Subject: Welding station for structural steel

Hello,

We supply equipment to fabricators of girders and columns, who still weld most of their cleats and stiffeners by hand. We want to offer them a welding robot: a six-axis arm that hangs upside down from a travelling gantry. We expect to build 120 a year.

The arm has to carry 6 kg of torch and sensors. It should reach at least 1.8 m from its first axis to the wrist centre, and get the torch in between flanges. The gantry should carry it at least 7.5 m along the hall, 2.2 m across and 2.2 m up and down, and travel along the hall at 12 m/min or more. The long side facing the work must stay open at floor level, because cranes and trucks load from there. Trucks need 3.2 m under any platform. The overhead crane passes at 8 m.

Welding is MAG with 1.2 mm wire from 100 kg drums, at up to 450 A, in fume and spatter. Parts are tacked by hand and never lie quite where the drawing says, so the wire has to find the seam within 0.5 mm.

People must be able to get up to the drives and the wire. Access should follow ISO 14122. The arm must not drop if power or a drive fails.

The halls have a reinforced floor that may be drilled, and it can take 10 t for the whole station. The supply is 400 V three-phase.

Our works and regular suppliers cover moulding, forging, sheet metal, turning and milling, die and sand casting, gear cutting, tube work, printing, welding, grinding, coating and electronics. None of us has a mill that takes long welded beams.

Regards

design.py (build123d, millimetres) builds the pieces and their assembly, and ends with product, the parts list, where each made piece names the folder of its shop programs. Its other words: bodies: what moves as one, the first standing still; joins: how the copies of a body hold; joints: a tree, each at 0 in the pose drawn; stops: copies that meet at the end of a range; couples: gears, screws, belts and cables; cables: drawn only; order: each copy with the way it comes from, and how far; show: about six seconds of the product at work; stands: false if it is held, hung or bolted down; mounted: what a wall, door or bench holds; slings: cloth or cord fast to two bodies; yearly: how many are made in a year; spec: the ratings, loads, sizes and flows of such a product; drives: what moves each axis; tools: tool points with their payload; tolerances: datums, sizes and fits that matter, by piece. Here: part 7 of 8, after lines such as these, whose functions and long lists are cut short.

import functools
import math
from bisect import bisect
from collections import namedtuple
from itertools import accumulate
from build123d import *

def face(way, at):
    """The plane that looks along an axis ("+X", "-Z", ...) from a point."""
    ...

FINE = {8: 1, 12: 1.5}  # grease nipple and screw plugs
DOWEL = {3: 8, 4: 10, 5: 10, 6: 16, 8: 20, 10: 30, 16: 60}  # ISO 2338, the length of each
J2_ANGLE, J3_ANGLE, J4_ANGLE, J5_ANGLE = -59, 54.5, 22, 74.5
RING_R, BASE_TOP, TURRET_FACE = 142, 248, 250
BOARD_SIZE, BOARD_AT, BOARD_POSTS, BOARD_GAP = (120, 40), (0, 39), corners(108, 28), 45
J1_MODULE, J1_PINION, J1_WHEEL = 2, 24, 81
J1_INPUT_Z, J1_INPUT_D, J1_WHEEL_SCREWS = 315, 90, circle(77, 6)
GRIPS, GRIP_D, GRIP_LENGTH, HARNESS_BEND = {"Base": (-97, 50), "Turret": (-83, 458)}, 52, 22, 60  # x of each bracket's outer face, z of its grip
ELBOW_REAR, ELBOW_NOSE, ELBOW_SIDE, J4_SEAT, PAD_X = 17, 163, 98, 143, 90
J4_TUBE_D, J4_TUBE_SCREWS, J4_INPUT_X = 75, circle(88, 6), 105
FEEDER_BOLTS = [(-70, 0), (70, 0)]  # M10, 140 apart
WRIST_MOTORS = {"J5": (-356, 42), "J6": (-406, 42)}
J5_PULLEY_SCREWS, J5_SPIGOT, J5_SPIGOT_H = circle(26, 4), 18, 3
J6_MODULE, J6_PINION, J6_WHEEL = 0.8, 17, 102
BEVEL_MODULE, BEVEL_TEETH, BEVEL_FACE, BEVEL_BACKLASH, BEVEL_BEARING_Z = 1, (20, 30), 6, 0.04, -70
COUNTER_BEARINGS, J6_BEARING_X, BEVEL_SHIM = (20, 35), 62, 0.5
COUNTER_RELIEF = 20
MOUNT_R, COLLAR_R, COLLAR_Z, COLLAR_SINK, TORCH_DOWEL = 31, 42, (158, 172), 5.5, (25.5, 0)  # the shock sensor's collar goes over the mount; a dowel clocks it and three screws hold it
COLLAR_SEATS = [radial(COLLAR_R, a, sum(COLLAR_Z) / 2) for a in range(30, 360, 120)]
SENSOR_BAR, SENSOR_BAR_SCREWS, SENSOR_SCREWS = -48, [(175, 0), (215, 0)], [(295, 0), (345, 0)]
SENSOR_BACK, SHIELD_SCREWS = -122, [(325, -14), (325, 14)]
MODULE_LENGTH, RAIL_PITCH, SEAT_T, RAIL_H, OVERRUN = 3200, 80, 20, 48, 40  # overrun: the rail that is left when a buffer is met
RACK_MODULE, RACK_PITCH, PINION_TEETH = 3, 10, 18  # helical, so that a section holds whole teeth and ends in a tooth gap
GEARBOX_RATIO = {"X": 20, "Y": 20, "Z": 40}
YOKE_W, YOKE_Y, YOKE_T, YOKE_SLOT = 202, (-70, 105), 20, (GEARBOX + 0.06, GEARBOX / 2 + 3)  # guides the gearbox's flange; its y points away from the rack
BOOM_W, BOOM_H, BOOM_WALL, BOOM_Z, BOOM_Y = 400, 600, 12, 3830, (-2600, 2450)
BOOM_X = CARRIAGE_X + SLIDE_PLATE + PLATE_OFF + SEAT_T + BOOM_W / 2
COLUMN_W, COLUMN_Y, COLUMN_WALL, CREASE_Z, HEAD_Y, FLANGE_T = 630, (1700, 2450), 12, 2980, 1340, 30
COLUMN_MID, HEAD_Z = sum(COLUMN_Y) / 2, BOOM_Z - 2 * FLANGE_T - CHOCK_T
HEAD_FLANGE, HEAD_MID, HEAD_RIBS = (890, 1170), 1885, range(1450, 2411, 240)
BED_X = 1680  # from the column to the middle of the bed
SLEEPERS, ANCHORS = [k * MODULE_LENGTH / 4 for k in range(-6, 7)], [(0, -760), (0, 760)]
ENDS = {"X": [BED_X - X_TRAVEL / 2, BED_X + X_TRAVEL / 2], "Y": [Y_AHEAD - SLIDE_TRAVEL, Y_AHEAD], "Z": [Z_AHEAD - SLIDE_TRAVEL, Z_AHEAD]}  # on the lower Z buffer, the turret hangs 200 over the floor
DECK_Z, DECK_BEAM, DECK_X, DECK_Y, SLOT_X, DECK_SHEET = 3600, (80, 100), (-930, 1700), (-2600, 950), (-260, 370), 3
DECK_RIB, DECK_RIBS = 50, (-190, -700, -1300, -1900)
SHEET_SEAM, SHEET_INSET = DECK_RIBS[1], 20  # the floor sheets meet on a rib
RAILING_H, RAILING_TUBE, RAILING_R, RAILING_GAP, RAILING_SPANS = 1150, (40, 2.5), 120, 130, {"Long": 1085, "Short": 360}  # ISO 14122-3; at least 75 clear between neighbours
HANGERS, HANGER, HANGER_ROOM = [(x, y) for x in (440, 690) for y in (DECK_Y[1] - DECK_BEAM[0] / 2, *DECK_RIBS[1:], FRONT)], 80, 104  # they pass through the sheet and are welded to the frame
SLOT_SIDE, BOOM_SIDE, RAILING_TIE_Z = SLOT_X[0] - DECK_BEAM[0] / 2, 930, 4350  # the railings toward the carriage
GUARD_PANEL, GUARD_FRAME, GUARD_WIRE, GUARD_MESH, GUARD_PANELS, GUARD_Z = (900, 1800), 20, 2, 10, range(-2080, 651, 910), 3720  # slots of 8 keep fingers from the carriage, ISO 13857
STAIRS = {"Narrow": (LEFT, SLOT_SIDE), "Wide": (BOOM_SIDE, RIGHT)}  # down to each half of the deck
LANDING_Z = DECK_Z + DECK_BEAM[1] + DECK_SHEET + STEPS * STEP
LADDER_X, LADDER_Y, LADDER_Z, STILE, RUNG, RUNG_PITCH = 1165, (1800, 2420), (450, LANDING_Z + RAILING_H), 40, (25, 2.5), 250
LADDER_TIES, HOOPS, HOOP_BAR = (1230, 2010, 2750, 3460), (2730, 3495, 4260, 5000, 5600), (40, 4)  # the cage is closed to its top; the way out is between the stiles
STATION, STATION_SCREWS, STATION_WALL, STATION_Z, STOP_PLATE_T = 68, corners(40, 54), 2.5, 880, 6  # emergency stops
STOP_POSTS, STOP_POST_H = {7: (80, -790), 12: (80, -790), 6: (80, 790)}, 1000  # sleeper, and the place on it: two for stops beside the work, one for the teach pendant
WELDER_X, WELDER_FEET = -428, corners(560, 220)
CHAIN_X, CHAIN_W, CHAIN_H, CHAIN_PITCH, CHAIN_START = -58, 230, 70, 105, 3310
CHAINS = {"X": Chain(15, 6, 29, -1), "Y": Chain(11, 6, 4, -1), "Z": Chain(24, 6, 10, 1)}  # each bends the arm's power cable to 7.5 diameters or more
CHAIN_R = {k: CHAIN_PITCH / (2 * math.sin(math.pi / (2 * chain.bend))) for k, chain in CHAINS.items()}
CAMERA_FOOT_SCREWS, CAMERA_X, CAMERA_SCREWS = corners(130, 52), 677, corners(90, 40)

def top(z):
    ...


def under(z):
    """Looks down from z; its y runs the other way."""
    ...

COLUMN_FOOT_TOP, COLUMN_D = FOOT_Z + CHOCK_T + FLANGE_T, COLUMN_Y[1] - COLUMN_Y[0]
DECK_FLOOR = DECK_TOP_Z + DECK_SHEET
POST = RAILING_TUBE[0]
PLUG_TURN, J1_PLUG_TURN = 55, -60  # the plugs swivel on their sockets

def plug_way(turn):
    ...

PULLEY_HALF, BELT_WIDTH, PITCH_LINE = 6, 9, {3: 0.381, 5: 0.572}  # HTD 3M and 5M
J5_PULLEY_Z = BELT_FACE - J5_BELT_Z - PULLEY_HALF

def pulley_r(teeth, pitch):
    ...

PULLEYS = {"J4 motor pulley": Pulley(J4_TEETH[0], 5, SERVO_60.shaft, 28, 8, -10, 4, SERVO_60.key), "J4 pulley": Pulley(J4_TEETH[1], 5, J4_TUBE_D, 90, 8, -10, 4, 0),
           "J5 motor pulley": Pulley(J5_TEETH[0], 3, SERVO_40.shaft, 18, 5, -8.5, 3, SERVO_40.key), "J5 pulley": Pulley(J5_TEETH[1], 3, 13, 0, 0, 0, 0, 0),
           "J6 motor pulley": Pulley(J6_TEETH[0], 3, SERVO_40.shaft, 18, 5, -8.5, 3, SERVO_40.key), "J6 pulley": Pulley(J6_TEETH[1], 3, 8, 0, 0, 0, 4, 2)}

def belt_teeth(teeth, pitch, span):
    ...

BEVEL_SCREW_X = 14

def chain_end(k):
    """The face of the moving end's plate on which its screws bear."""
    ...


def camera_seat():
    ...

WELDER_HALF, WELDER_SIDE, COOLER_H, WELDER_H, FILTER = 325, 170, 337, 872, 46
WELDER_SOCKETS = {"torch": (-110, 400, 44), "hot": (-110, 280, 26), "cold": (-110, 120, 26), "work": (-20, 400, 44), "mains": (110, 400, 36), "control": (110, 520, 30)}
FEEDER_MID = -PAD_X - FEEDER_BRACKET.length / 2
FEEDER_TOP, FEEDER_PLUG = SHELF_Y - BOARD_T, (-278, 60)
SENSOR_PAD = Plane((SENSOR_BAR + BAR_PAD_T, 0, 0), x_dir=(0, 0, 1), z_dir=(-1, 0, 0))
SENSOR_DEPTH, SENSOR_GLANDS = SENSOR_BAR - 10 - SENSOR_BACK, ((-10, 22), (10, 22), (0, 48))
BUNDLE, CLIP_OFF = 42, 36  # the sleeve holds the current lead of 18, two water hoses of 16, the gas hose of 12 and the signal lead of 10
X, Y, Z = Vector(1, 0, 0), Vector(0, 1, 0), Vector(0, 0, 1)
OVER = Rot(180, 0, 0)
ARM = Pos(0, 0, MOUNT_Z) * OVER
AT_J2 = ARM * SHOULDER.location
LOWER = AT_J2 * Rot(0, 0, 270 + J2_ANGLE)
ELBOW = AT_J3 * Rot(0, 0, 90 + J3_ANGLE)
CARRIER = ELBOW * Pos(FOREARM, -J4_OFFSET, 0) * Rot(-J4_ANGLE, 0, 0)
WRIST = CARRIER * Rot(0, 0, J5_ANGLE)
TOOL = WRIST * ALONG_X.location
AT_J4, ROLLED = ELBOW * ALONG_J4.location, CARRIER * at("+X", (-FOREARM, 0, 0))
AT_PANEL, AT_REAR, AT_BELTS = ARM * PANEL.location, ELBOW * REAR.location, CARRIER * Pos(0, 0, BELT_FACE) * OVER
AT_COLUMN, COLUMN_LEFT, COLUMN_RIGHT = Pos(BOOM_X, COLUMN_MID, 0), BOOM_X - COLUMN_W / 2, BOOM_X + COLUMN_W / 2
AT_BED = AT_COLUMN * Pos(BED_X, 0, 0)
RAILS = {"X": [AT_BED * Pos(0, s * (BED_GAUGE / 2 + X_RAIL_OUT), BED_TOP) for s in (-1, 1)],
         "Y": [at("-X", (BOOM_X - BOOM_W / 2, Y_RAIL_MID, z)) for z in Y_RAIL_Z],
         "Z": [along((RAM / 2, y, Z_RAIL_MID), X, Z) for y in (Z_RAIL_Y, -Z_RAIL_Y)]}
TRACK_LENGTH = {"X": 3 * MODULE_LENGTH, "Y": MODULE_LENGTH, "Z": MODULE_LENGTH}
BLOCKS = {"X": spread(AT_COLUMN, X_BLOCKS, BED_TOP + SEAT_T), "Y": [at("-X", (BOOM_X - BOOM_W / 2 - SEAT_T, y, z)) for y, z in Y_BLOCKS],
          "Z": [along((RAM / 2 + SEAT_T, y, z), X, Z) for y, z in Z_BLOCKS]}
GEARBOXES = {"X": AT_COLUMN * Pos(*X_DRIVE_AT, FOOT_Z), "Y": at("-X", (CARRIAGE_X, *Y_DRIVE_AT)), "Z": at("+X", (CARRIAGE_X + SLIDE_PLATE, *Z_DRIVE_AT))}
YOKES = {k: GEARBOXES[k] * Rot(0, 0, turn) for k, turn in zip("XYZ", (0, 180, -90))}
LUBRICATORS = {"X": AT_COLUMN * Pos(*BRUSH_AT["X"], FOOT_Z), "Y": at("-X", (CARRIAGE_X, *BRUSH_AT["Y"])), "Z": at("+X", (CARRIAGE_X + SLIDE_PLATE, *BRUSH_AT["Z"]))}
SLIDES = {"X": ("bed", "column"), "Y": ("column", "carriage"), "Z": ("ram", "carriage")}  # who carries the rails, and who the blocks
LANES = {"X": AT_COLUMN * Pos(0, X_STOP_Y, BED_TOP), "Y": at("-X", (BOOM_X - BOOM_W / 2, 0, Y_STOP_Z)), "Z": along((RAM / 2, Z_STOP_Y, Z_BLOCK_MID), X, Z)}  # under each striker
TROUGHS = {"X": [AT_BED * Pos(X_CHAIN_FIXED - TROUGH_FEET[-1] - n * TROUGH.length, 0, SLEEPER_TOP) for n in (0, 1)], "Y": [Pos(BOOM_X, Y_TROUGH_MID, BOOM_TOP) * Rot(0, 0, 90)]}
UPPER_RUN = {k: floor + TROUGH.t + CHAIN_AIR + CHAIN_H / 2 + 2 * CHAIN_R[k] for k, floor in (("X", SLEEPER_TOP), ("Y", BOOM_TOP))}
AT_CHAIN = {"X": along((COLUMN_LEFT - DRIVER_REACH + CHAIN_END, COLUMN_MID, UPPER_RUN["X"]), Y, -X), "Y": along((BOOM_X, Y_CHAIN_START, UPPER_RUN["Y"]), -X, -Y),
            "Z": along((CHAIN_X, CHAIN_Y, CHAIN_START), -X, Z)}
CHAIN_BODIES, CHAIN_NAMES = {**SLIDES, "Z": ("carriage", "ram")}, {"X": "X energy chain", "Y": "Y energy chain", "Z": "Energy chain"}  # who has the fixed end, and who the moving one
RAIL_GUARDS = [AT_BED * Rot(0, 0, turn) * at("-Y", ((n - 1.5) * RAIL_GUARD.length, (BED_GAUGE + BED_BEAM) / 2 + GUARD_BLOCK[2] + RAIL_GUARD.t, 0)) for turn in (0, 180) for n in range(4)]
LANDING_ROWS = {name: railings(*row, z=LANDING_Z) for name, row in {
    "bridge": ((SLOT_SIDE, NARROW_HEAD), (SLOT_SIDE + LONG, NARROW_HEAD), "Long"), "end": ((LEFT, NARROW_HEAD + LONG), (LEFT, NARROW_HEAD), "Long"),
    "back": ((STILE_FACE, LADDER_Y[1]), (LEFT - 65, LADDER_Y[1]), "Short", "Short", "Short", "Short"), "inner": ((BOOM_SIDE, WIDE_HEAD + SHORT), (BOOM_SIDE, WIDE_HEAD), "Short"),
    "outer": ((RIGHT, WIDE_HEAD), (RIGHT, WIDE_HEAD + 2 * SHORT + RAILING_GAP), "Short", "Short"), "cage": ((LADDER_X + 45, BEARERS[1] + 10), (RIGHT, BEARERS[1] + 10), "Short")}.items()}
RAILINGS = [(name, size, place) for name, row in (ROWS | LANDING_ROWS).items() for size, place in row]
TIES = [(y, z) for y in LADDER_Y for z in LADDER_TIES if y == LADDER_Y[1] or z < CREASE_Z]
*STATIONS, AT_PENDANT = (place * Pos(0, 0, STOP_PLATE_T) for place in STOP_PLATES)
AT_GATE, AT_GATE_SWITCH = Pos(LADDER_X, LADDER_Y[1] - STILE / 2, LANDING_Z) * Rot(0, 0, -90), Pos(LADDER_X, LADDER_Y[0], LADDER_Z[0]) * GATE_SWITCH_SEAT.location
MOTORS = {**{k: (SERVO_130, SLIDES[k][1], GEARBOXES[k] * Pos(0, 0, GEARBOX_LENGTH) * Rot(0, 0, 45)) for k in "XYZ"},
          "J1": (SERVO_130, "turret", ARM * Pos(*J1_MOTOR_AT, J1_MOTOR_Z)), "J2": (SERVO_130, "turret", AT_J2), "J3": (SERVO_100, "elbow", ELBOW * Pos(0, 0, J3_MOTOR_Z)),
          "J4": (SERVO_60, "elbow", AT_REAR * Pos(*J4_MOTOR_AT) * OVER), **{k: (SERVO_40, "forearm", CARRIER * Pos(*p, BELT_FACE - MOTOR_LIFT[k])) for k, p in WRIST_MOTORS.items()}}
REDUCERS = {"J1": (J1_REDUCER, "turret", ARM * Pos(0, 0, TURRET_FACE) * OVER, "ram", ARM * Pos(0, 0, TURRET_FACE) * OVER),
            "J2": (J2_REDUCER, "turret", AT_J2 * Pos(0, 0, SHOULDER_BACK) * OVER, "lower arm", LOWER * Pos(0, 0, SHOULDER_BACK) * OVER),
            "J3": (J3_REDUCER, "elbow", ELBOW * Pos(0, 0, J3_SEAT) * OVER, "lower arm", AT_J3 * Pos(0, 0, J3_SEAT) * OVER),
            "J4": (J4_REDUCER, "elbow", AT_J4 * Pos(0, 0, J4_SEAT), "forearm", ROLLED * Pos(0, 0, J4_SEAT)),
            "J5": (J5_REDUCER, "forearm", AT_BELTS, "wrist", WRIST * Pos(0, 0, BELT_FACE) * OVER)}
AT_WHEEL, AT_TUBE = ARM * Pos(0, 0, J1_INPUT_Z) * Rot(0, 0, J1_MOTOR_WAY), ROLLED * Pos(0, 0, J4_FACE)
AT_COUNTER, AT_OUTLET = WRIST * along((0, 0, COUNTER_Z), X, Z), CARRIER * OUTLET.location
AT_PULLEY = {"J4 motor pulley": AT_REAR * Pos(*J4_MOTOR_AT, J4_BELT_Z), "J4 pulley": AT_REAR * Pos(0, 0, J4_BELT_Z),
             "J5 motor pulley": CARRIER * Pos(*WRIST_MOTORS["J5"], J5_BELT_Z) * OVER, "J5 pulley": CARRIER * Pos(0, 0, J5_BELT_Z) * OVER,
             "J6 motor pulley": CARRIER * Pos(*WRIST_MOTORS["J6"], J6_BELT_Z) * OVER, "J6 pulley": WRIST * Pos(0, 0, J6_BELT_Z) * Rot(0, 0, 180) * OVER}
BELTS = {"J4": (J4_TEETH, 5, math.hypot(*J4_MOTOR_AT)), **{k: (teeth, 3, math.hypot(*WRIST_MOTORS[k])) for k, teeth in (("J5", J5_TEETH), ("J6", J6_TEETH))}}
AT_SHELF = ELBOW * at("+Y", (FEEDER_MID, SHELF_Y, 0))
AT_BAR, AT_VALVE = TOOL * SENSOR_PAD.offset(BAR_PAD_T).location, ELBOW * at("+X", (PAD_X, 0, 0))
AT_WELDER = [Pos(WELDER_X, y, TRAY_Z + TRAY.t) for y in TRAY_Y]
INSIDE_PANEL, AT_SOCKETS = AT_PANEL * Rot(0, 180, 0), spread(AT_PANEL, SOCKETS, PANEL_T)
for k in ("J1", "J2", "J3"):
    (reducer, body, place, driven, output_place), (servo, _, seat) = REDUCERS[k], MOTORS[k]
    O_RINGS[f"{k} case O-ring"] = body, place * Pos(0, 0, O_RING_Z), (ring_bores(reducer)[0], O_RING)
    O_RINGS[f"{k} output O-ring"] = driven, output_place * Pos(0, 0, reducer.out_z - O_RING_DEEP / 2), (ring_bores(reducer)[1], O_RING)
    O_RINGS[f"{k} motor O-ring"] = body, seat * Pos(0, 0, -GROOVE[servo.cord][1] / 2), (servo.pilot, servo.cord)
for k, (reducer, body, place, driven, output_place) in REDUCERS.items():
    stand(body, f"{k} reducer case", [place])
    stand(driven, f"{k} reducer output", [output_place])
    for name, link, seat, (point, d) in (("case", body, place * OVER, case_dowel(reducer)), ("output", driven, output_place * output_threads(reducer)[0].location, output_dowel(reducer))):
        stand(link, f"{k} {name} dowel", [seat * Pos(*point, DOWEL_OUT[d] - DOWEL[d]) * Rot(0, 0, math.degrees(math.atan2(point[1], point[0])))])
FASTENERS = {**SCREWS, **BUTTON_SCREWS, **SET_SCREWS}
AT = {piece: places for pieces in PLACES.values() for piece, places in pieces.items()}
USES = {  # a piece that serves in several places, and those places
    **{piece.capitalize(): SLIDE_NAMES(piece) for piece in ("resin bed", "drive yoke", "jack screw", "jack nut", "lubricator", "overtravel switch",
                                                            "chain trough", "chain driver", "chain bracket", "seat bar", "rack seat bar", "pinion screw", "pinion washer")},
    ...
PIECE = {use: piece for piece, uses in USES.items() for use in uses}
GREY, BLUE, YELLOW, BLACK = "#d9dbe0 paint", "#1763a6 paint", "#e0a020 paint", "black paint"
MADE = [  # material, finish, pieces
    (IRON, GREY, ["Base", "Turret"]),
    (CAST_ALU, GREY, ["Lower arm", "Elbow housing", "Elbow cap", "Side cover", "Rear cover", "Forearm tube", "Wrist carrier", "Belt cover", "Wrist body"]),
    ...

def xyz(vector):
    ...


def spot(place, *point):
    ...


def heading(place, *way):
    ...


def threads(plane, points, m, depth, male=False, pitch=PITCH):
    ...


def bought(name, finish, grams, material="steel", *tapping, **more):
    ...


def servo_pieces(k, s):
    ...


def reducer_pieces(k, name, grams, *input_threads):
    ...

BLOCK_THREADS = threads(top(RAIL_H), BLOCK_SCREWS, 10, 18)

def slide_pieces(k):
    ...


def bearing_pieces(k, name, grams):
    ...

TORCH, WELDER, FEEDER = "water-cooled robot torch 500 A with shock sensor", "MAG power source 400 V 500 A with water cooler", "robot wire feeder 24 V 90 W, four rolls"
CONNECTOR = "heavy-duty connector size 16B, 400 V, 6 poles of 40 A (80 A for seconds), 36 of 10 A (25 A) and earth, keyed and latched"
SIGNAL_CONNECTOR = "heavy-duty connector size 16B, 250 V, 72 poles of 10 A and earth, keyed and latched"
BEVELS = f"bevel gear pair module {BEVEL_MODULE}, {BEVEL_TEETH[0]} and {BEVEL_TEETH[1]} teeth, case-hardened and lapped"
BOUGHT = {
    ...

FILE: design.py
    "Cable cleat": bought("cleat rail 220 long with ten cable clamps, 7 to 42 mm", "black plastic", 400, "PA6"), "Carriage cleat": bought("cleat rail 138 long with four cable clamps, 8 to 42 mm", "black plastic", 240, "PA6"),
    "Foot chock": bought("pourable epoxy chocking resin, 6.5 kg", "grey plastic", 6500, "resin"), "Head chock": bought("pourable epoxy chocking resin, 9.3 kg", BLUE, 9300, "resin"),
    **{name: piece for k, (s, _, _) in MOTORS.items() for name, piece in servo_pieces(k, s).items()}, **slide_pieces("X"), **slide_pieces("Y"), **slide_pieces("Z"),
    **reducer_pieces("J1", "hollow cycloidal reducer 35.75:1, 980 Nm", (6900, 10500, 1600), threads(under(TURRET_FACE - J1_INPUT_Z), J1_WHEEL_SCREWS, 6, 14)),
    **reducer_pieces("J2", "cycloidal reducer 121:1, 1000 Nm", (4800, 7700, 500)), **reducer_pieces("J3", "cycloidal reducer 105:1, 410 Nm", (2100, 3700, 500)),
    **reducer_pieces("J4", "large-bore strain wave reducer 30:1, 100 Nm", (600, 1800, 500), threads(under(J4_INPUT_X - J4_SEAT), J4_TUBE_SCREWS, 4, 7.5)),
    **reducer_pieces("J5", "flat hollow strain wave reducer 80:1, 34 Nm", (270, 450, 130), threads(top(J5_PULLEY_Z), J5_PULLEY_SCREWS, 3, 10)),
    **bearing_pieces("J4", "ball bearing 6815-2RS 75 x 95 x 10", 150), **bearing_pieces("J6", "crossed roller bearing 70 x 100 x 13", 350),
    **bearing_pieces("Input", "BEARING 688", 4), **bearing_pieces("Bevel", "BEARING 688", 4), **bearing_pieces("Pinion", "double-row angular contact ball bearing 3800-2RS 10 x 19 x 7", 8),
    **{name: bought(f"timing pulley HTD {p.pitch}M, {p.teeth} teeth, bore {p.bore}", "aluminium", round(0.1 * (pulley_r(p.teeth, p.pitch) ** 2 - p.bore ** 2 / 4) + 5), "aluminium",
                    *[threads(face("+Y", (0, p.hub / 2 or pulley_r(p.teeth, p.pitch), p.screw_z)), [(0, 0)], p.screw, (p.hub / 2 or pulley_r(p.teeth, p.pitch)) - p.bore / 2)] * bool(p.screw)) for name, p in PULLEYS.items()},
    **{f"{k} belt": bought(f"timing belt HTD {belt_teeth(*b) * b[1]}-{b[1]}M-{BELT_WIDTH}", "black rubber", 20, "rubber CR") for k, b in BELTS.items()},
    "Bevel pinion": bought(BEVELS, "steel", 35), "Bevel gear": bought(BEVELS, "steel", 24, "steel", threads(face("-X", (-7.5, 0, -BEVEL_SCREW_X)), [(0, 0)], 3, 3.5)),
    "Pinion spacer": bought("spacer sleeve 10 x 12.5 x 8", "steel", 3), "Pinion outer spacer": bought("spacer sleeve 16.5 x 18.9 x 8", "steel", 4),
    "Bore plug": bought(f"sealing cap {COUNTER_RELIEF} x 8", "light grey plastic", 1, "rubber NBR"),
    "J1 tube seal": bought("shaft seal DIN 3760 60 x 80 x 8", "black rubber", 25, "rubber NBR"), "J6 seal": bought("shaft seal 56 x 64 x 4", "black rubber", 6, "rubber NBR"),
    "Grease nipple": bought("grease nipple DIN 71412 A M8 x 1", "zinc steel", 5, "steel", threads(top(0), [(0, 0)], 8, 5.5, True, FINE)),
    "Eye bolt": bought("eye bolt DIN 580 M10", "zinc steel", 110, "steel", threads(top(0), [(0, 0)], 10, 17, True)),
    "Cable clip": bought(f"coated steel cable clip {BUNDLE}", "black plastic", 85),
    "Socket": bought(CONNECTOR, "grey paint", 250, "aluminium"), "Socket plug": bought(CONNECTOR, "dark grey paint", 340, "aluminium"),
    "Signal socket": bought(SIGNAL_CONNECTOR, "grey paint", 230, "aluminium"), "Signal plug": bought(SIGNAL_CONNECTOR, "dark grey paint", 320, "aluminium"),
    "Standoff": bought("hexagon standoff M3 x 45", "brass", 9, "brass", threads(top(0), [(0, 0)], 3, 5, True), threads(top(BOARD_GAP), [(0, 0)], 3, 8)),
    "Battery": bought("encoder battery pack 3.6 V 8 Ah, primary cells with fuse, in its holder", "black plastic", 90, "ABS"),
    "Levelling wedge": bought("bolt-through levelling wedge 220 x 100 x 40, 12 mm of lift, 100 kN", "grey paint", 5000, "cast iron"),
    "Rail brake": bought("spring-applied rail brake size 35, 7 kN, with its 24 V release", "blackened steel", 4200, "steel", BLOCK_THREADS),
    "Junction box": bought("junction box 100 x 104 x 55 with terminals and cable glands", "light grey plastic", 300, "PC"),
    "Safety gate": bought("self-closing safety gate of steel tube, 580 wide, with weld-on spring hinges", YELLOW, 5500),
    "Balancer": bought("spring balancer 1 to 3 kg with 3 m of cord and a hose ring", "#d2691e paint", 900, "aluminium", threads(top(0), [(0, 0)], 8, 18)),
    "Slot cover": bought("folding way cover 610 wide, 2900 open", "black fabric", 1800, "fabric"), "Wire drum": bought("drum of welding wire 1.2 mm, 100 kg", "#a9824f paint", 108000, prop=True),
    **{name: bought("weld stud M20 x 45", "blackened steel", 110) for name in ("Deck stud", "Drum stud")},
    "Bellows": bought("folding way cover 400 wide, 3200 open", "black fabric", 1200, "fabric"),
    "Camera": bought("structured-light 3D camera 24 V 60 W", BLACK, 4800, "aluminium", threads(camera_seat(), CAMERA_SCREWS, 5, 12)),
    "Water cooler": bought(WELDER, "#0f7f8c paint", 24000, "steel", threads(under(0), WELDER_FEET, 8, 16)), "Power source": bought(WELDER, "#0f7f8c paint", 52000),
    "Welder ends": bought(WELDER, "black plastic", 4000, "ABS"),
    "Controller": bought("robot controller 400 V 15 kVA with nine servo drives, 24 V supplies of 10 A and 12 A, encoder battery, breakers, main switch, stop button and two-channel safety inputs", "#3c3e42 paint", 75000, "steel", threads(under(0), WELDER_FEET, 8, 16)),
    "Wire feeder": bought(FEEDER, "black plastic", 6200, "PA6-GF30", threads(face("+Y", (FEEDER_MID, FEEDER_TOP, 0)), FEEDER_BOLTS, 10, 20)), "Feeder plug": bought(FEEDER, "aluminium", 120, "aluminium"),
    "Gas valve": bought("solenoid gas valve 24 V 5 W", "aluminium", 320, "aluminium"),
    "Torch mount": bought("torch mounting flange for a hollow wrist", "aluminium", 260, "aluminium", *(threads(seat.offset(MOUNT_R - COLLAR_R), [(0, 0)], 5, 11) for seat in COLLAR_SEATS)),
    "Shock sensor": bought(TORCH, "aluminium", 900, "aluminium", threads(SENSOR_PAD, SENSOR_BAR_SCREWS, 5, 14)),
    "Torch body": bought(TORCH, "#2c3440 plastic", 520, "PA6"), "Torch nut": bought(TORCH, "copper", 180, "copper"), "Torch neck": bought(TORCH, "stainless steel", 620), "Gas nozzle": bought(TORCH, "chrome", 110, "copper"),
    "Seam sensor": bought("laser seam sensor 24 V 8 W", "#d2691e paint", 480, "aluminium", threads(under(0), SENSOR_SCREWS, 5, 12), threads(top(SENSOR_DEPTH), SHIELD_SCREWS, 4, 9)),
}


def folder(name):
    return name[2 * (name[:2] in ("X ", "Y ", "Z ")):].lower().replace(" ", "_")


SHOP_MADE = {name: {"folder": folder(name), "material": material, "finish": finish, **({"inside": BLACK} if name == "Ram nose" else {})} for material, finish, names in MADE for name in names}


def numbered(use):
    piece = PIECE.get(use, use)
    uses = [name for name in USES.get(piece, [piece]) for _ in AT[name]]
    return [f"{piece}-{n}" for n, name in enumerate(uses, 1) if name == use]


def every(*pieces):
    """All copies of these pieces; a name with its number is that copy alone."""
    return [copy for piece in pieces for copy in (numbered(piece) if piece in AT else [piece])]


def joined(how, *pairs):
    return [[a, b, how] for first, second in pairs for a in every(first) for b in every(second)]


def in_turn(piece, other, numbers):
    """Pairs the copies of a piece, one by one, with these copies of another."""
    return [(copy, f"{other}-{n}") for copy, n in zip(every(piece), numbers)]


def nearest(piece, place):
    """The copy of a piece whose middle is nearest to a place."""
    return min(zip(((p.position - place.position).length for p in AT[piece]), every(piece)))[1]


def on_the_deck(piece, *feet):
    """Pairs each copy that is on the deck with the sheets that its feet, along its x, are on."""
    def sheet(x, y, _):
        return f"{'Narrow' if x < 0 else 'Wide'} {'deck' if y > SHEET_SEAM else 'front'} sheet-1"
    return sorted({(copy, sheet(*spot(place, x, 0, 0))) for copy, place in zip(every(piece), AT[piece]) for x in feet or (0,) if place.position.Z < BOOM_Z})


def on_the_bed(piece):
    """Pairs each copy with the beam of the bed that it is on."""
    beam = lambda x, y, _: f"{'Rack' if y < COLUMN_MID else 'Bed'} beam-{2 + round((x - BOOM_X - BED_X) / MODULE_LENGTH)}"
    return [(copy, beam(*place.position)) for copy, place in zip(every(piece), AT[piece])]


def in_row(*rows):
    """The railings of these rows, in their order."""
    numbers = {size: iter(every(f"{size} railing")) for size in RAILING_SPANS}
    named = [(name, next(numbers[size])) for name, size, _ in RAILINGS]
    return [copy for row in rows for name, copy in named if name == row]


def under_hanger(x, y):
    """The members of the deck's frame that a hanger stands on."""
    if y not in DECK_RIBS:
        return [f"Deck end-{1 + (y > 0)}"]
    return [f"Long deck rib-{DECK_RIBS.index(y) + 1}"] + ["Deck beam-3"] * (x - HANGER / 2 < SLOT_X[1] + DECK_BEAM[0])


STAIR_HEADS = [in_row(row)[0] for row in ("end", "bridge", "inner", "outer")]
WELDS = joined(
    "weld", *[(f"{beam}-{k + 1}", f"Sleeper-{4 * k + i + 1}") for beam in ("Rack beam", "Bed beam") for k in range(3) for i in range(5)],
    *[(f"{beam}-2", f"{beam}-{n}") for beam in ("Rack beam", "Bed beam") for n in (1, 3)], *on_the_bed("Guard block"),
    *[pair for size, span in RAILING_SPANS.items() for pair in on_the_deck(f"{size} railing", -span / 2, span / 2)],
    *[pair for size in RAILING_SPANS for piece in ("knee rail", "toe board") for pair in zip(every(f"{size} {piece}"), every(f"{size} railing"))],
    ("Landing foot", "Boom"), *zip(every("Landing foot"), sorted(2 * every("Landing bearer", "Rear landing bearer"))), ("Short landing joist", "Landing bearer"),
    ("Long landing joist", "Landing bearer-2"), ("Long landing joist", "Rear landing bearer"), ("Stair joist", "Landing bearer-1"), ("Stair joist", "Stair header"),
    *[("Landing", piece) for piece in ("Landing bearer", "Rear landing bearer", "Short landing joist", "Long landing joist", "Stair landing")],
    *[("Stair landing", piece) for piece in ("Stair joist", "Stair header", *STAIR_HEADS[2:])],
    ("Ladder stile-1", "Long landing joist-2"), *zip(every("Stringer"), sorted(2 * ("Landing bearer-1", "Stair header"))), *on_the_deck("Stringer"),
    ("Railing tie", "Boom"), *zip(every("Railing tie"), (copy for copy in in_row("boom") for _ in range(2))),
    *[(f"Guard panel-{n}", copy) for copy, panels in zip(in_row("slot"), ((3, 4), (2, 3), (1, 2))) for n in panels], ("Guard panel-4", "Stair rail-2"),
    *in_turn("Stop post", "Sleeper", [n + 1 for n in STOP_POSTS]), *zip(every("Deck stop plate", "Floor stop plate"), [in_row("left")[1], in_row("boom")[0], *every("Stop post")]),
    *zip(every("Stringer"), (f"{name} tread" for name, sides in STAIRS.items() for _ in sides)), *on_the_deck("Stair rail"), ("Conduit jib", "Short railing-1"), ("Safety gate", "Ladder stile-2"),
    *[("Landing", copy) for copy in in_row(*LANDING_ROWS) if copy not in STAIR_HEADS[2:]], *[pair for piece in ("Stair rail", "Stair knee rail") for pair in zip(every(piece), STAIR_HEADS)],
    *[pair for piece in ("Stringer", "Stair knee rail") for pair in zip(every(piece), every("Stair rail"))],
    ("Top ladder tie", "Boom"), *in_turn("Top ladder tie", "Ladder stile", (1, 2)),
    ("X chain driver", "Column side-1"), ("Y chain driver", "Driver pad"), ("Anchor arm", "Chain anchor"),
    *on_the_bed("X stop lug"), ("Y stop lug", "Boom"), ("Z stop lug", "Ram"),
    ("Bed earth stud", "Sleeper-7"), ("Column earth stud", "Column side-1"), *on_the_deck("Drum stud"), ("Head front", "Column face"), ("Head front", "Head flange"),
    *on_the_deck("Short deck rib"), *on_the_deck("Long deck rib"), *[(f"{side} {half} sheet", f"Deck end-{n}") for side in STAIRS for half, n in (("front", 1), ("deck", 2))],
    *[(f"{side} deck sheet", piece) for side, rib in (("Narrow", "Short"), ("Wide", "Long")) for piece in (f"{side} front sheet", f"{rib} deck rib-2")],
    *[(wall, piece) for wall in ("Column face", "Column back") for piece in ("Column foot", "Column side")], ("Column foot", "Column side"), *in_turn("Head side", "Column side", (1, 2)), ("Head back", "Column back"),
    ("Head side", "Head front"), ("Head side", "Head back"), ("Head flange", "Head side"), ("Head flange", "Head back"), ("Head flange", "Head rib"), *in_turn("Head rib", "Head side", sorted((1, 2) * len(HEAD_RIBS))),
    ("Boom", "Boom flange"), ("Boom", "Boom cap"), ("Boom", "Deck hanger"), ("Wide deck sheet", "Deck stud"), ("Deck beam", "Deck end"),
    *[(piece, f"Deck beam-{n}") for piece in ("Short deck rib", "Narrow deck sheet", "Narrow front sheet") for n in (1, 2)],
    *[(piece, f"Deck beam-{n}") for piece in ("Long deck rib", "Wide deck sheet", "Wide front sheet") for n in (3, 4)],
    *[(copy, member) for copy, point in zip(every("Deck hanger"), HANGERS) for member in under_hanger(*point)], ("Ladder stile", "Ladder rung"), ("Ladder stile", "Cage hoop"), ("Cage strap", "Cage hoop"),
    *in_turn("Ladder tie", "Ladder stile", [LADDER_Y.index(y) + 1 for y, _ in TIES]), *[("Head side-2" if z > CREASE_Z else "Column side-2", tie) for tie, (_, z) in zip(every("Ladder tie"), TIES)],
    ("Column side-1", "Tray tie"), ("Column side-1", "Tray brace"), *in_turn("Tray tie", "Welder tray", (1, 1, 2, 2)), *in_turn("Tray brace", "Tray bearer", (1, 3)),
    ("Column side-1", "Tray bearer"), *in_turn("Tray bearer", "Welder tray", (1, 1, 2, 2)), *in_turn("Tray tie", "Tray bearer", (1, 2, 3, 4)),
    ("Apron pad", "Apron"), ("Ram nose", "Ram end plate"), ("Ram nose", "Bellows shelf"), *[("Ram", piece) for piece in ("Ram nose", "Chain tray")],
    ("Camera foot", "Camera stub"), ("Camera stub", "Camera post"), ("Camera post", "Camera cap"), ("Camera post", "Camera arm"), ("Camera arm", "Camera plate"), ("Feeder bracket", "Feeder rib"))
PRESS_FITS = joined(
    "press", ("Base dowel", "Ram end plate"), ("Tool pin", "Tool flange"), ("J1 tube seal", "Turret"), *[(f"{k} harness grip", f"{k} harness bracket") for k in GRIPS],
    ("Cable liner", "Wrist carrier"), ("Cable boot", "Cable liner"), ("Torch dowel", "Torch mount"), ("Lower arm grommet", "Lower arm"), ("Elbow grommet", "Elbow housing"),
    *[(f"{k} {part} dowel", f"{k} reducer {part}") for k in REDUCERS for part in ("case", "output")], ("Seam dowel", "Forearm tube"), ("Flange dowel", "J6 ring gear"),
    *[(f"{k} {part} dowel", "Saddle" if k == "X" else "Carriage plate") for k in "XYZ" for part in ("yoke", "striker")], ("Foot dowel", "Saddle"), ("Head dowel", "Head flange"),
    *[(copy, nearest(f"{k} rack seat bar", place)) for k in "XYZ" for copy, place in zip(every(f"{k} rack dowel"), AT[f"{k} rack dowel"])],
    ("Feeder plug", "Wire feeder"),  # it plugs in and locks by its coupling ring
    *[(f"{k} gearbox input", f"{k} motor rotor") for k in "XYZ"],  # each gearbox's own clamping hub grips the keyed shaft
    ("J4 bearing outer ring", "Elbow housing"), ("J4 bearing inner ring", "J4 drive tube"), ("Input bearing outer ring", "J5 pulley"), ("Input bearing inner ring", "Bevel pinion"),
    ("Bevel bearing outer ring", "J5 reducer output"), ("Bevel bearing inner ring", "Bevel pinion"), ("Pinion bearing inner ring", "J6 pinion shaft"),
    *[("Wrist body", piece) for piece in ("Pinion bearing outer ring", "J6 seal", "Bore plug")])
BEDDED = joined("glue", *on_the_bed("X resin bed"), ("Y resin bed", "Boom"), ("Z resin bed", "Ram"), ("Foot chock", "Saddle"), ("Head chock", "Head flange"),
                *[pair for k in "XYZ" for pair in zip(every(f"{k} resin bed"), every(f"{k} seat bar", f"{k} rack seat bar"))])
TAPED = joined("glue", ("Bellows", "Bellows shelf"), ("Bellows", "Carriage plate"), ("Slot cover", "Carriage plate"), ("Slot cover", "Deck end-2"))  # self-adhesive hook-and-loop tape, which pulls apart
RESTING = joined(
    "rests", *on_the_deck("Wire drum"), ("Work clamp", "Sleeper-7"), ("Teach pendant", "Pendant holder"),  # the drum stands between four studs
    *in_turn("Anchor", "Sleeper", [n + 1 for n in range(len(SLEEPERS)) for _ in ANCHORS]))  # anchors are bonded in the floor, and their nuts clamp the sleepers on the wedges


def hinge(name, on, moves, place, ends=None):
    return {"name": name, "type": "hinge", "on": on, "moves": moves, "at": spot(place, 0, 0, 0), "axis": heading(place, 0, 0, 1), **({"range": ends} if ends else {})}


def slide(k, on, moves, axis, ends):
    return {"name": k, "type": "slide", "on": on, "moves": moves, "at": spot(BLOCKS[k][0], 0, 0, 0), "axis": xyz(axis), "range": ends}

# Each range is the axis's own. Within them the controller keeps the arm clear of camera, ram and deck, and the torch clear of the arm.
JOINTS = [
    slide("X", "bed", "column", X, ENDS["X"]), slide("Y", "column", "carriage", Y, ENDS["Y"]), slide("Z", "carriage", "ram", Z, ENDS["Z"]),
    hinge("J1", "ram", "turret", REDUCERS["J1"][2] * OVER, [-165, 165]), hinge("J2", "turret", "lower arm", REDUCERS["J2"][2] * OVER, [-90 - J2_ANGLE, 150 - J2_ANGLE]),
    hinge("J3", "lower arm", "elbow", REDUCERS["J3"][2] * OVER, [-160 - J3_ANGLE, 80 - J3_ANGLE]), hinge("J4", "elbow", "forearm", REDUCERS["J4"][2], [J4_ANGLE - 180, J4_ANGLE + 180]),
    hinge("J5", "forearm", "wrist", AT_BELTS * OVER, [-135 - J5_ANGLE, 135 - J5_ANGLE]), hinge("J6", "wrist", "tool", TOOL * Pos(0, 0, J6_BEARING_X), [-220, 220]),
    *[hinge(f"{k} pinion", SLIDES[k][1], f"{k} pinion", GEARBOXES[k]) for k in "XYZ"],
    *[hinge(f"{k} rotor", body, f"{k} rotor", place * OVER if k in ("J4", "J5", "J6") else place) for k, (_, body, place) in MOTORS.items()],
    hinge("J1 input", "turret", "J1 input", AT_WHEEL), hinge("J4 input", "elbow", "J4 input", AT_PULLEY["J4 pulley"]), hinge("J5 input", "forearm", "J5 input", AT_BELTS),
    hinge("J6 input", "wrist", "J6 input", AT_BELTS), hinge("J6 pinion", "wrist", "J6 pinion", AT_COUNTER * Pos(0, 0, COUNTER_BEARINGS[0]))]


def geared(follows, drive, ratio, wheel, mate, **more):
    return {"follows": follows, "drive": drive, "ratio": ratio, "between": every(wheel, mate), **more}


COUPLES = [
    *[geared(f"{k} pinion", k, sign * 360 / (PINION_TEETH * RACK_PITCH), f"{k} rack pinion", nearest(f"{k} rack", GEARBOXES[k]), unit=True) for k, sign in zip("XYZ", (-1, 1, -1))],
    *[geared(f"{k} rotor", f"{k} pinion", GEARBOX_RATIO[k], f"{k} gearbox input", f"{k} gearbox output", unit=True) for k in "XYZ"],
    *[geared(follows, k, ratio, f"{k} reducer input", f"{k} reducer output", unit=True)
      for k, follows, ratio in (("J1", "J1 input", -35.75), ("J2", "J2 rotor", 121), ("J3", "J3 rotor", -105), ("J4", "J4 input", 30), ("J5", "J5 input", 80))],
    geared("J1 rotor", "J1 input", -J1_WHEEL / J1_PINION, "J1 pinion", "J1 wheel"), geared("J6 pinion", "J6", -J6_WHEEL / J6_PINION, "J6 pinion shaft", "J6 ring gear"),
    geared("J6 input", "J6 pinion", -BEVEL_TEETH[1] / BEVEL_TEETH[0], "Bevel pinion", "Bevel gear"),
    *[{"follows": f"{k} rotor", "drive": f"{k} input", "between": every(f"{k} motor pulley", f"{k} pulley"), "belt": f"{k} belt-1"} for k in BELTS]]
RATINGS = {"X": (5900, 16000, 250), "Y": (5900, 16000, 250), "Z": (11000, 16000, 133), "J1": (900, 2400, 180), "J2": (920, 2450, 180), "J3": (400, 1020, 190),
           "J4": (60, 150, 380), "J5": (30, 74, 380), "J6": (15, 30, 600)}  # rated, peak, speed; the drives hold each peak to what its rack, reducer or bevel pair bears


def put(pieces, place, *way, travel=60):
    """A step of the assembly: these pieces come in from a direction of a place."""
    return {"put": every(*pieces.split(", ")), "from": heading(place, *(way or (0, 0, 1))), "travel": travel}


def laid_in(piece, how):  # belts are laid over their pulleys before the motor is slid back; O-rings and grommets are stretched or folded into their grooves
    return {"put": every(piece), "in_place": how}


def plugged(name):
    return drive_in(f"{name} plug ring", f"{name} plug")


def drive_in(*names):
    """A step for each way from which these screws go in; each gets medium thread locker, and those of the reducers are class 12.9."""
    steps = {}
    for name in names:
        for copy, place in zip(every(name), AT[name]):
            steps.setdefault((name, *heading(place, 0, 0, 1)), []).append(copy)
    return [{"put": put_in, "from": list(way), "travel": (FASTENERS[name][1] if name in FASTENERS else 20) + 2} for (name, *way), put_in in steps.items()]


def one_by_one(pieces, place, *way, travel=60):
    return [put(copy, place, *way, travel=travel) for copy in every(*pieces.split(", "))]


def aside(name, *steps):
    return {"group": name, "steps": list(steps)}


def motor(k):
    return ", ".join(f"{k} motor {part}" for part in ("stator", "rotor", "brake", "encoder"))


def reducer(k, *parts):
    """A reducer on the bench, with the diamond pins that clock its case and its output; their lands stand across the radius."""
    return [put(", ".join(f"{k} reducer {part}" for part in ("case", "output", *parts)), REDUCERS[k][2]), *drive_in(f"{k} case dowel", f"{k} output dowel")]


def track(k, *covers):
    """Seat bars, end stops, rails, rack and blocks of a slide. While the screws are tightened, rail joints are clamped flush,
    and the rack's sections are clamped to their shoulder with the gauge across each joint; then they are dowelled."""
    seat = RAILS[k][0]
    return [put(f"{k} stop lug", seat), *(laid_in(copy, "poured") for copy in every(f"{k} resin bed")), *one_by_one(f"{k} seat bar, {k} rack seat bar", seat), *drive_in(f"{k} buffer"),
            *one_by_one(f"{k} rail, {k} rack", seat), *drive_in(f"{k} rail screw"), put(f"{k} rack dowel", seat),
            *covers, put(f"{k} block" + ", Rail brake" * (k == "Z"), seat, 1, 0, 0, travel=TRACK_LENGTH[k])]


def hand_hole_covers():
    """Each comes in from behind, between two ties of the ladder."""
    gaps = [(a + b) / 2 for a, b in zip(LADDER_TIES, LADDER_TIES[1:])]
    way = lambda place: [[60 * c for c in heading(place, 0, 0, 1)], [0, 0, min((z - place.position.Z for z in gaps), key=abs)], [0, COLUMN_D, 0]]
    return [{"put": [copy], "path": way(place)} for name in ("Hand hole cover", "Hand hole screw") for copy, place in zip(every(name), AT[name])]


def fittings(k):
    """What a slide's plate gets on the bench. The yoke is screwed down first; then its dowel holes are reamed through both, and the dowels driven."""
    return [*drive_in(f"{k} drive yoke", f"{k} yoke screw"), put(f"{k} yoke dowel", YOKES[k], travel=YOKE_T + DOWEL[10]),
            *drive_in(f"{k} overtravel switch", f"{k} switch screw", f"{k} striker dowel"), put(f"{k} striker", LANES[k], *BACK), *drive_in(f"{k} striker screw")]


def bedded(joint):
    """Column or boom is set true on its levelling screws and dowelled; the resin is poured, and the screws are eased when it is hard."""
    return [put(f"{joint} dowel", SHOP, travel=DOWEL[16] + 2), laid_in(f"{joint} chock", "poured")]


def energy_chain(k):
    trough = [*one_by_one(f"{k} chain trough", SHOP), *drive_in(f"{k} trough screw")] if k in TROUGHS else []
    return [*trough, put(CHAIN_NAMES[k], AT_CHAIN[k] * chain_end(k).location, travel=80), *drive_in(f"{k} chain screw")]


def fixed_end(k):
    return drive_in(f"{k} chain bracket", f"{k} bracket screw")


def slide_drive(k):
    seat = GEARBOXES[k]
    return [aside(f"{k} gearbox", put(f"{k} gearbox case, {k} gearbox output, {k} gearbox input", seat), put(f"{k} rack pinion", seat, 0, 0, -1), *drive_in(f"{k} pinion washer", f"{k} pinion screw")),
            put(f"@{k} gearbox", seat, travel=110), *drive_in(f"{k} jack nut", f"{k} jack screw", f"{k} gearbox screw"),  # the jack screw sets 0.05 of backlash before the flange is tightened
            put(motor(k), seat), *drive_in(f"{k} motor screw")]


def lubricator(k):
    return put(f"{k} lubricator", LUBRICATORS[k], travel=88)


def infill(size, floor):
    """Knee rails and toe boards go into the railings of one floor from outside."""
    return [put(copy, place, 0, -1, 0, travel=40) for piece in ("knee rail", "toe board") for copy, place in zip(every(f"{size} {piece}"), AT[f"{size} railing"]) if round(place.position.Z) == floor]


SHOP, BACK = Location(), (0, 0, -1)
GANTRY_ORDER = [
    put("Levelling wedge", SHOP), put("Sleeper", SHOP), *one_by_one("Rack beam, Bed beam", SHOP), put("Guard block, Bed earth stud, Stop post", SHOP), put("Floor stop plate", SHOP),
    put("Anchor", SHOP), put("Work clamp", SHOP), *track("X"),
    aside("saddle", put("Saddle", SHOP), *fittings("X")), put("@saddle", SHOP), *drive_in("X block screw"), *slide_drive("X"), lubricator("X"),
    aside("column", put("Column foot", SHOP), put("Column side", SHOP), put("Column face, Column back", SHOP), put("Head side", SHOP), put("Head back", SHOP), put("Head front", SHOP, 0, -1, 0),
          put("Head flange", SHOP), put("Head rib", SHOP, *BACK), put("Tray bearer, X chain driver", SHOP, -1, 0, 0), put("Tray tie, Tray brace, Column earth stud", SHOP, -1, 0, 0),
          put("Welder tray", SHOP, -1, 0, 0), put("Ladder tie", SHOP, 1, 0, 0), put("Ladder stile", SHOP, 1, 0, 0), put("Ladder rung", SHOP, 1, 0, 0),
          put("Cage hoop", SHOP, 1, 0, 0), *drive_in("Cage strap", "Riser tray", "Riser tray screw"), *one_by_one("Foot levelling screw", SHOP), *hand_hole_covers()),
    put("@column", SHOP), *bedded("Foot"), *one_by_one("Foot washer, Foot screw", SHOP, travel=80), *energy_chain("X"), *fixed_end("X"),
    *[{"put": [copy], "path": [[20 * c for c in heading(place, *BACK)], [0, 0, 280]]} for copy, place in zip(every("Rail guard"), RAIL_GUARDS)], *drive_in("Rail guard screw"),
    put("Supply box", SHOP), *drive_in("Floor stop station", "Pendant holder", "Floor station screw"), put("Teach pendant", SHOP),
    aside("boom", put("Deck beam", SHOP), put("Deck end", SHOP), put("Short deck rib, Long deck rib", SHOP), put("Deck hanger", SHOP),
          *one_by_one("Narrow deck sheet, Narrow front sheet, Wide deck sheet, Wide front sheet", SHOP, travel=160), put("Drum stud", SHOP), put("Deck stud", SHOP, *BACK), put("Boom", SHOP), put("Boom flange", SHOP, *BACK),
          put("Boom cap, Landing foot, Railing tie", SHOP), *track("Y"), *drive_in("Boom tray", "Boom tray screw", "Head levelling screw"), put("Landing bearer, Rear landing bearer", SHOP),
          *[put(piece, SHOP, travel=100) for piece in ("Short landing joist, Long landing joist, Stair joist", "Stair header", "Stringer", "Narrow tread, Wide tread", "Landing", "Stair landing")]),
    put("@boom", SHOP), *bedded("Head"), *drive_in("Head washer", "Head screw"), *one_by_one("Nut washer, Head nut", SHOP, *BACK, travel=240), put("Top ladder tie", SHOP), *drive_in("Cable cleat", "Cable cleat screw"),
    aside("apron", put("Apron pad", SHOP), put("Apron", SHOP, -1, 0, 0)), aside("driver", put("Driver pad", SHOP), put("Y chain driver", SHOP, 1, 0, 0)),
    aside("anchor", put("Anchor arm", SHOP), put("Chain anchor", SHOP, 0, -1, 0)),
    aside("carriage", put("Carriage plate", SHOP), *one_by_one("@apron, @anchor", SHOP, -1, 0, 0), put("@driver", SHOP, 1, 0, 0), *drive_in("Apron pad screw", "Driver pad screw", "Anchor arm screw"),
          *fittings("Y"), *fittings("Z"), *drive_in("Junction box", "Junction box screw")),
    aside("ram", put("Ram end plate", SHOP), put("Ram nose", SHOP), put("Ram", SHOP), *one_by_one("Chain tray", SHOP, 0, -1, 0), put("Bellows shelf", SHOP, 1, 0, 0),
          *track("Z", {"put": every("Bellows"), "path": [[0, 0, 115], [150, 0, 0]]}), put("Base dowel", SHOP, *BACK), laid_in("Ram inlet grommet", "opened"), laid_in("Ram outlet grommet", "opened"),
          *energy_chain("Z"), put("@carriage", SHOP, 1, 0, 0, travel=500), *drive_in("Z block screw", "Rail brake screw"), *fixed_end("Z"), lubricator("Z")),
    {"put": ["@ram"], "path": [[-45, 0, 0], [0, 0, 1000]]}, *one_by_one("Y block screw", SHOP, -1, 0, 0, travel=70), *slide_drive("Y"), lubricator("Y"), *slide_drive("Z"), *energy_chain("Y"), *fixed_end("Y"),
    *drive_in("Cable shelf", "Shelf screw", "Carriage cleat", "Carriage cleat screw"), put("Long railing, Short railing", SHOP),
    *infill("Long", DECK_FLOOR), *infill("Short", DECK_FLOOR), *infill("Short", LANDING_Z), *infill("Long", LANDING_Z),
    put("Stair rail", SHOP), *one_by_one("Stair knee rail", SHOP, -1, 0, 0), put("Guard panel", SHOP, travel=GUARD_PANEL[1]),
    *one_by_one("Deck stop plate, Deck stop station, Deck station screw", SHOP, 0, -1, 0), *drive_in("Gate switch", "Gate switch screw"),
    {**put("Safety gate", SHOP, travel=600), "turn": {"at": spot(AT_GATE, 0, -POST / 2, 0), "axis": [0, 0, -1], "angle": 45}},
    put("Conduit jib", SHOP, -1, 0, 0), put("Balancer", SHOP, *BACK), *drive_in("Balancer screw"),
    laid_in("Slot cover", "opened"), put("Wire drum", SHOP), put("Water cooler, Power source, Welder ends", SHOP, travel=400), put("Controller", SHOP, travel=400), *drive_in("Welder screw")]
WRIST_ORDER = [
    put("Wrist body", WRIST), put("J6 seal", TOOL),
    aside("pinion", put("J6 pinion shaft", TOOL), put("Pinion bearing inner ring-2, Pinion bearing outer ring-2", TOOL, *BACK), put("Pinion spacer, Pinion outer spacer", TOOL, *BACK),
          put("Pinion bearing inner ring-1, Pinion bearing outer ring-1", TOOL, *BACK), put("Bevel shim", TOOL, *BACK), put("Bevel key", WRIST, *BACK)),
    put("@pinion", TOOL, *BACK, travel=120),  # pressed by a sleeve on the rear outer ring; the outer spacer pushes the front one
    put("Bevel gear", TOOL, *BACK, travel=21), *drive_in("Bevel gear screw"), put("Bore plug", TOOL, *BACK),
    put("J6 ring gear", TOOL), put("J6 bearing inner ring, J6 bearing outer ring", TOOL), put("Bearing retainer", TOOL), *drive_in("Retainer screw"),
    put("Flange dowel", TOOL), put("Tool flange", TOOL), *drive_in("Flange screw"), put("Tool pin", TOOL)]
FOREARM_ORDER = [
    put("Wrist carrier", CARRIER), put("Cable liner", AT_OUTLET, travel=200), put("Cable boot", AT_OUTLET, *BACK, travel=20),
    put("Wear plate", CARRIER), *drive_in("Wear plate screw"), aside("J5 reducer", *reducer("J5", "input")), put("@J5 reducer", AT_BELTS), *drive_in("J5 case screw"),
    aside("bevel", put("Bevel pinion", CARRIER), put("Bevel bearing inner ring, Bevel bearing outer ring", AT_BELTS)), put("@bevel", CARRIER, travel=90),
    aside("wrist", *WRIST_ORDER), put("@wrist", CARRIER, travel=140), *drive_in("J5 output screw"), put("Wrist lid", CARRIER, travel=8), *drive_in("Lid screw"),
    put("J5 pulley", AT_BELTS), *drive_in("J5 pulley screw"), put("Input bearing inner ring, Input bearing outer ring", AT_BELTS),
    put("J6 pulley key", WRIST, -1, 0, 0), put("J6 pulley", AT_BELTS), *drive_in("J6 pulley screw"), put("J6 motor spacer", AT_BELTS),
    *[step for n, k in enumerate(WRIST_MOTORS, 1) for step in (
        aside(f"{k} motor", put(motor(k), AT_BELTS), put(f"Wrist motor plate-{n}", AT_BELTS), *drive_in(f"{k} motor screw"), put(f"{k} motor pulley", AT_BELTS), *drive_in(f"{k} motor pulley screw", f"{k} motor plug")),
        put(f"@{k} motor", AT_BELTS, travel=120))],  # the leads are long enough to be plugged in before the motors go into their window
    *drive_in("Wrist plate screw", "J6 spacer screw"), *(laid_in(f"{k} belt", "wound") for k in WRIST_MOTORS), put("Belt cover", AT_BELTS), *drive_in("Belt cover screw")]
ELBOW_ORDER = [
    put("Elbow housing", ELBOW), laid_in("Elbow grommet", "opened"), laid_in("Lead grommet", "opened"), *plugged("Elbow"),
    aside("J3 motor", put(motor("J3"), ELBOW), put("J3 motor O-ring", ELBOW, *BACK), put("J3 reducer input", ELBOW, *BACK), *drive_in("J3 input screw")),
    aside("J3 reducer", *reducer("J3"), laid_in("J3 case O-ring", "opened"), put("J3 output O-ring", ELBOW, *BACK)), put("@J3 reducer", ELBOW, *BACK), *drive_in("J3 case screw"),
    put("@J3 motor", ELBOW, travel=250), *drive_in("J3 motor screw"),
    aside("J4 reducer", *reducer("J4", "input"), put("J4 drive tube", AT_REAR), *drive_in("Drive tube screw")), put("@J4 reducer", AT_J4, travel=180), *drive_in("J4 case screw"),
    put("J4 bearing inner ring, J4 bearing outer ring", AT_REAR), put("J4 spacer", AT_REAR), put("J4 pulley", AT_REAR), *drive_in("J4 pulley screw"),
    aside("J4 motor", put(motor("J4"), AT_REAR), put("J4 motor plate", AT_REAR), *drive_in("J4 motor screw"), put("J4 motor pulley", AT_REAR), *drive_in("J4 motor pulley screw")),
    put("@J4 motor", AT_REAR, travel=130), *drive_in("J4 plate screw"), laid_in("J4 belt", "wound"), put("Rear cover", AT_REAR), *drive_in("Rear cover screw"),
    *drive_in("J3 motor plug", "J4 motor plug"), put("Elbow cap", ELBOW, travel=90), *drive_in("Cap screw"), put("Side cover", ELBOW), *drive_in("Side cover screw")]
ARM_ORDER = [
    put("Turret", ARM), put("J1 tube seal", ARM, *BACK, travel=120),
    aside("J1 reducer", *reducer("J1", "input"), put("J1 wheel", ARM), *drive_in("J1 wheel screw"), laid_in("J1 case O-ring", "opened"), put("J1 output O-ring", ARM, *BACK)),
    put("@J1 reducer", ARM, *BACK, travel=120), *drive_in("J1 case screw"),
    aside("J1 motor", put(motor("J1"), ARM), put("J1 motor O-ring", ARM, *BACK), put("J1 pinion", ARM, *BACK), *drive_in("J1 pinion screw")), put("@J1 motor", ARM), *drive_in("J1 motor screw"),
    put("Base", ARM, *BACK), *drive_in("J1 output screw"), put("J1 tube O-ring", ARM, *BACK), put("J1 tube", ARM, *BACK, travel=210), *drive_in("J1 tube screw", "Grease nipple", "Eye bolt"),
    *[step for k in GRIPS for step in (*drive_in(f"{k} harness bracket", f"{k} harness screw"), laid_in(f"{k} harness grip", "opened"))], *plugged("Base"), *plugged("Turret"),
    put("Stop pad", ARM, 1, 0, 0), *drive_in("Stop pad screw"),
    aside("panel", put("Connector panel", AT_PANEL), put("Socket, Socket plug", AT_PANEL), put("Signal socket, Signal plug", AT_PANEL), *drive_in("Socket screw"), put("Battery", INSIDE_PANEL), *drive_in("Battery screw", "Standoff"),
          put("Backup board", INSIDE_PANEL), *drive_in("Board screw")), put("@panel", AT_PANEL), *drive_in("Panel screw"),
    aside("J2 reducer", *reducer("J2"), laid_in("J2 case O-ring", "opened"), put("J2 output O-ring", AT_J2, *BACK)), put("@J2 reducer", AT_J2, *BACK), *drive_in("J2 case screw"),
    aside("J2 motor", put(motor("J2"), AT_J2), put("J2 motor O-ring", AT_J2, *BACK), put("J2 reducer input", AT_J2, *BACK), *drive_in("J2 input screw")), put("@J2 motor", AT_J2, travel=170), *drive_in("J2 motor screw"),
    put("Lower arm", AT_J2, *BACK), *drive_in("J2 clamp ring", "J2 output screw"), aside("elbow", *ELBOW_ORDER), put("@elbow", ELBOW), *drive_in("J3 clamp ring", "J3 output screw", "Earth screw"),
    *plugged("Lower arm"), laid_in("Lower arm grommet", "opened"),
    put("J2 cover, J3 cover, Cable clip", LOWER, *BACK), *drive_in("Hub cover screw", "Clip screw"), laid_in("J3 cover grommet", "opened"),
    put("Forearm tube", AT_J4), *drive_in("J4 output screw"), put("Cable sleeve", AT_J4, travel=560), *drive_in("Sleeve screw", "Seam dowel"),
    aside("forearm", *FOREARM_ORDER), put("@forearm", AT_J4), *drive_in("Seam screw")]
TORCH_ORDER = [
    put("Gas valve", AT_VALVE), *drive_in("Valve screw"), aside("bracket", put("Feeder bracket", AT_SHELF), put("Feeder rib", AT_SHELF)), put("@bracket", AT_REAR), *drive_in("Bracket screw"),
    put("Feeder board", AT_REAR), put("Wire feeder, Feeder plug", AT_REAR), put("Feeder sleeve", AT_SHELF), put("Feeder washer", AT_SHELF), *drive_in("Feeder screw"),
    put("Insulator", TOOL), put("Torch mount", TOOL), *drive_in("Torch sleeve", "Torch screw", "Torch dowel"), put("Shock sensor, Torch body, Torch nut, Torch neck, Gas nozzle", TOOL), *drive_in("Collar screw"),
    aside("sensor", put("Sensor bar", AT_BAR), put("Seam sensor", AT_BAR), *drive_in("Sensor screw"), put("Spatter shield", AT_BAR), *drive_in("Shield screw")),
    put("Bar pad", AT_BAR), put("@sensor", AT_BAR), *drive_in("Bar sleeve", "Bar screw"),
    aside("camera bracket", put("Camera foot", SHOP), put("Camera stub", SHOP, 0, -1, 0), put("Camera post", SHOP, 0, -1, 0), put("Camera cap", SHOP, *BACK), put("Camera arm", SHOP, 1, 0, 0), put("Camera plate", SHOP, 1, 0, 0)),
    put("@camera bracket", SHOP, 0, -1, 0), *drive_in("Camera foot screw"), put("Camera", SHOP, 1, 0, 0), *drive_in("Camera screw")]


def via(body, place, *points):
    return [(body, Vector(spot(place, *p))) for p in points]


def cable(d, finish, *runs, bend=None):
    """A cable along straight legs whose corners are rounded as widely as the legs, and bend, allow."""
    bodies, points = zip(*sum(runs, []))
    legs = [b - a for a, b in zip(points, points[1:])]
    ways = [leg.normalized() for leg in legs]
    turns = [0, *(math.tan(math.radians(a.get_angle(b)) / 2) for a, b in zip(ways, ways[1:])), 0]
    radii = [leg.length / (a + b + 1e-6) for leg, a, b in zip(legs, turns, turns[1:])]
    through = [(bodies[0], points[0], ways[0])]
    for k in range(1, len(legs)):
        reach = turns[k] * min(radii[k - 1], radii[k], bend or 4 * d)
        through += [(bodies[k], points[k] - ways[k - 1] * reach, ways[k - 1]), (bodies[k], points[k] + ways[k] * reach, ways[k])]
    through.append((bodies[-1], points[-1], ways[-1]))
    kept = [a for a, b in zip(through, through[1:]) if (a[1] - b[1]).length > 2] + through[-1:]
    return {"d": d, "finish": finish, "through": [[body, xyz(point), xyz(way)] for body, point, way in kept]}


def to_motor(k, plug):
    """The last leg into the power or the encoder plug of a large servo."""
    s, body, place = MOTORS[k]
    seat = Vector(0, s.frame / 2 + 44, 0.48 * s.length) if plug == "power" else Vector(0, 0.38 * s.frame + 44, 0.92 * s.length)
    way = plug_way(J1_PLUG_TURN if k == "J1" else PLUG_TURN)
    return via(body, place, seat + way * (105 if plug == "power" else 70), seat + way * 30)


OUTLETS = range(95, 500, 36)  # heights of the controller's glands


def outlet(n):
    return via("column", AT_WELDER[1], *((x, 140 - 30 * (n % 2), OUTLETS[n]) for x in (465, 600)))


def down_the_post(station, y):
    """From a floor station down its post, and along the floor at y from the bed's middle."""
    return via("bed", station, (STATION / 2, 0, 25), (62, 0, 25), (62, 0, -60), (25, 0, -200), (25, 0, -880), (25, y - STOP_POSTS[7][1], 4 - station.position.Z))


def under_the_landing(drop):
    """From the wide deck's station down its post, and up the stair's stringer to the landing's first bearer."""
    x, y = BOOM_SIDE - 25, (STATIONS[1] * Pos(0, 0, 5)).position.Y
    return via("column", SHOP, (x, y - 1.5 * drop, 3840 - drop), (x, 10, 3840 - drop), (x, 660, 4490 - drop), (x, 1210, 4490 - drop))


def from_welder(socket, reach):
    y, z, _ = WELDER_SOCKETS[socket]
    return via("column", AT_WELDER[0], (WELDER_HALF + 55 + FILTER * (socket == "hot"), y, z), (WELDER_HALF + 55 + reach, y, z))


def through_chain(k, lane):
    """From the fixed end of an energy chain round its bend; the lane counts from the chain's middle."""
    chain, r, (fixed, moving) = CHAINS[k], CHAIN_R[k], CHAIN_BODIES[k]
    apex = chain.run * CHAIN_PITCH + r - 10
    return via(fixed, AT_CHAIN[k], ((chain.run - chain.back) * CHAIN_PITCH, -2 * r, lane)) + via(moving, AT_CHAIN[k], (apex, -2 * r, lane), (apex, 0, lane))


def along_the_bed(y, lane, x):
    """From y on the floor, under a beam of the bed and through the X chain, to where it rises beside the column."""
    cross = 480 - 2 * abs(lane)
    return via("bed", AT_BED, (cross, y, 30), (cross, lane, 30), (150, lane, UPPER_RUN["X"] - 2 * CHAIN_R["X"])) + through_chain("X", lane) + via("column", AT_COLUMN, (x, lane, UPPER_RUN["X"]))
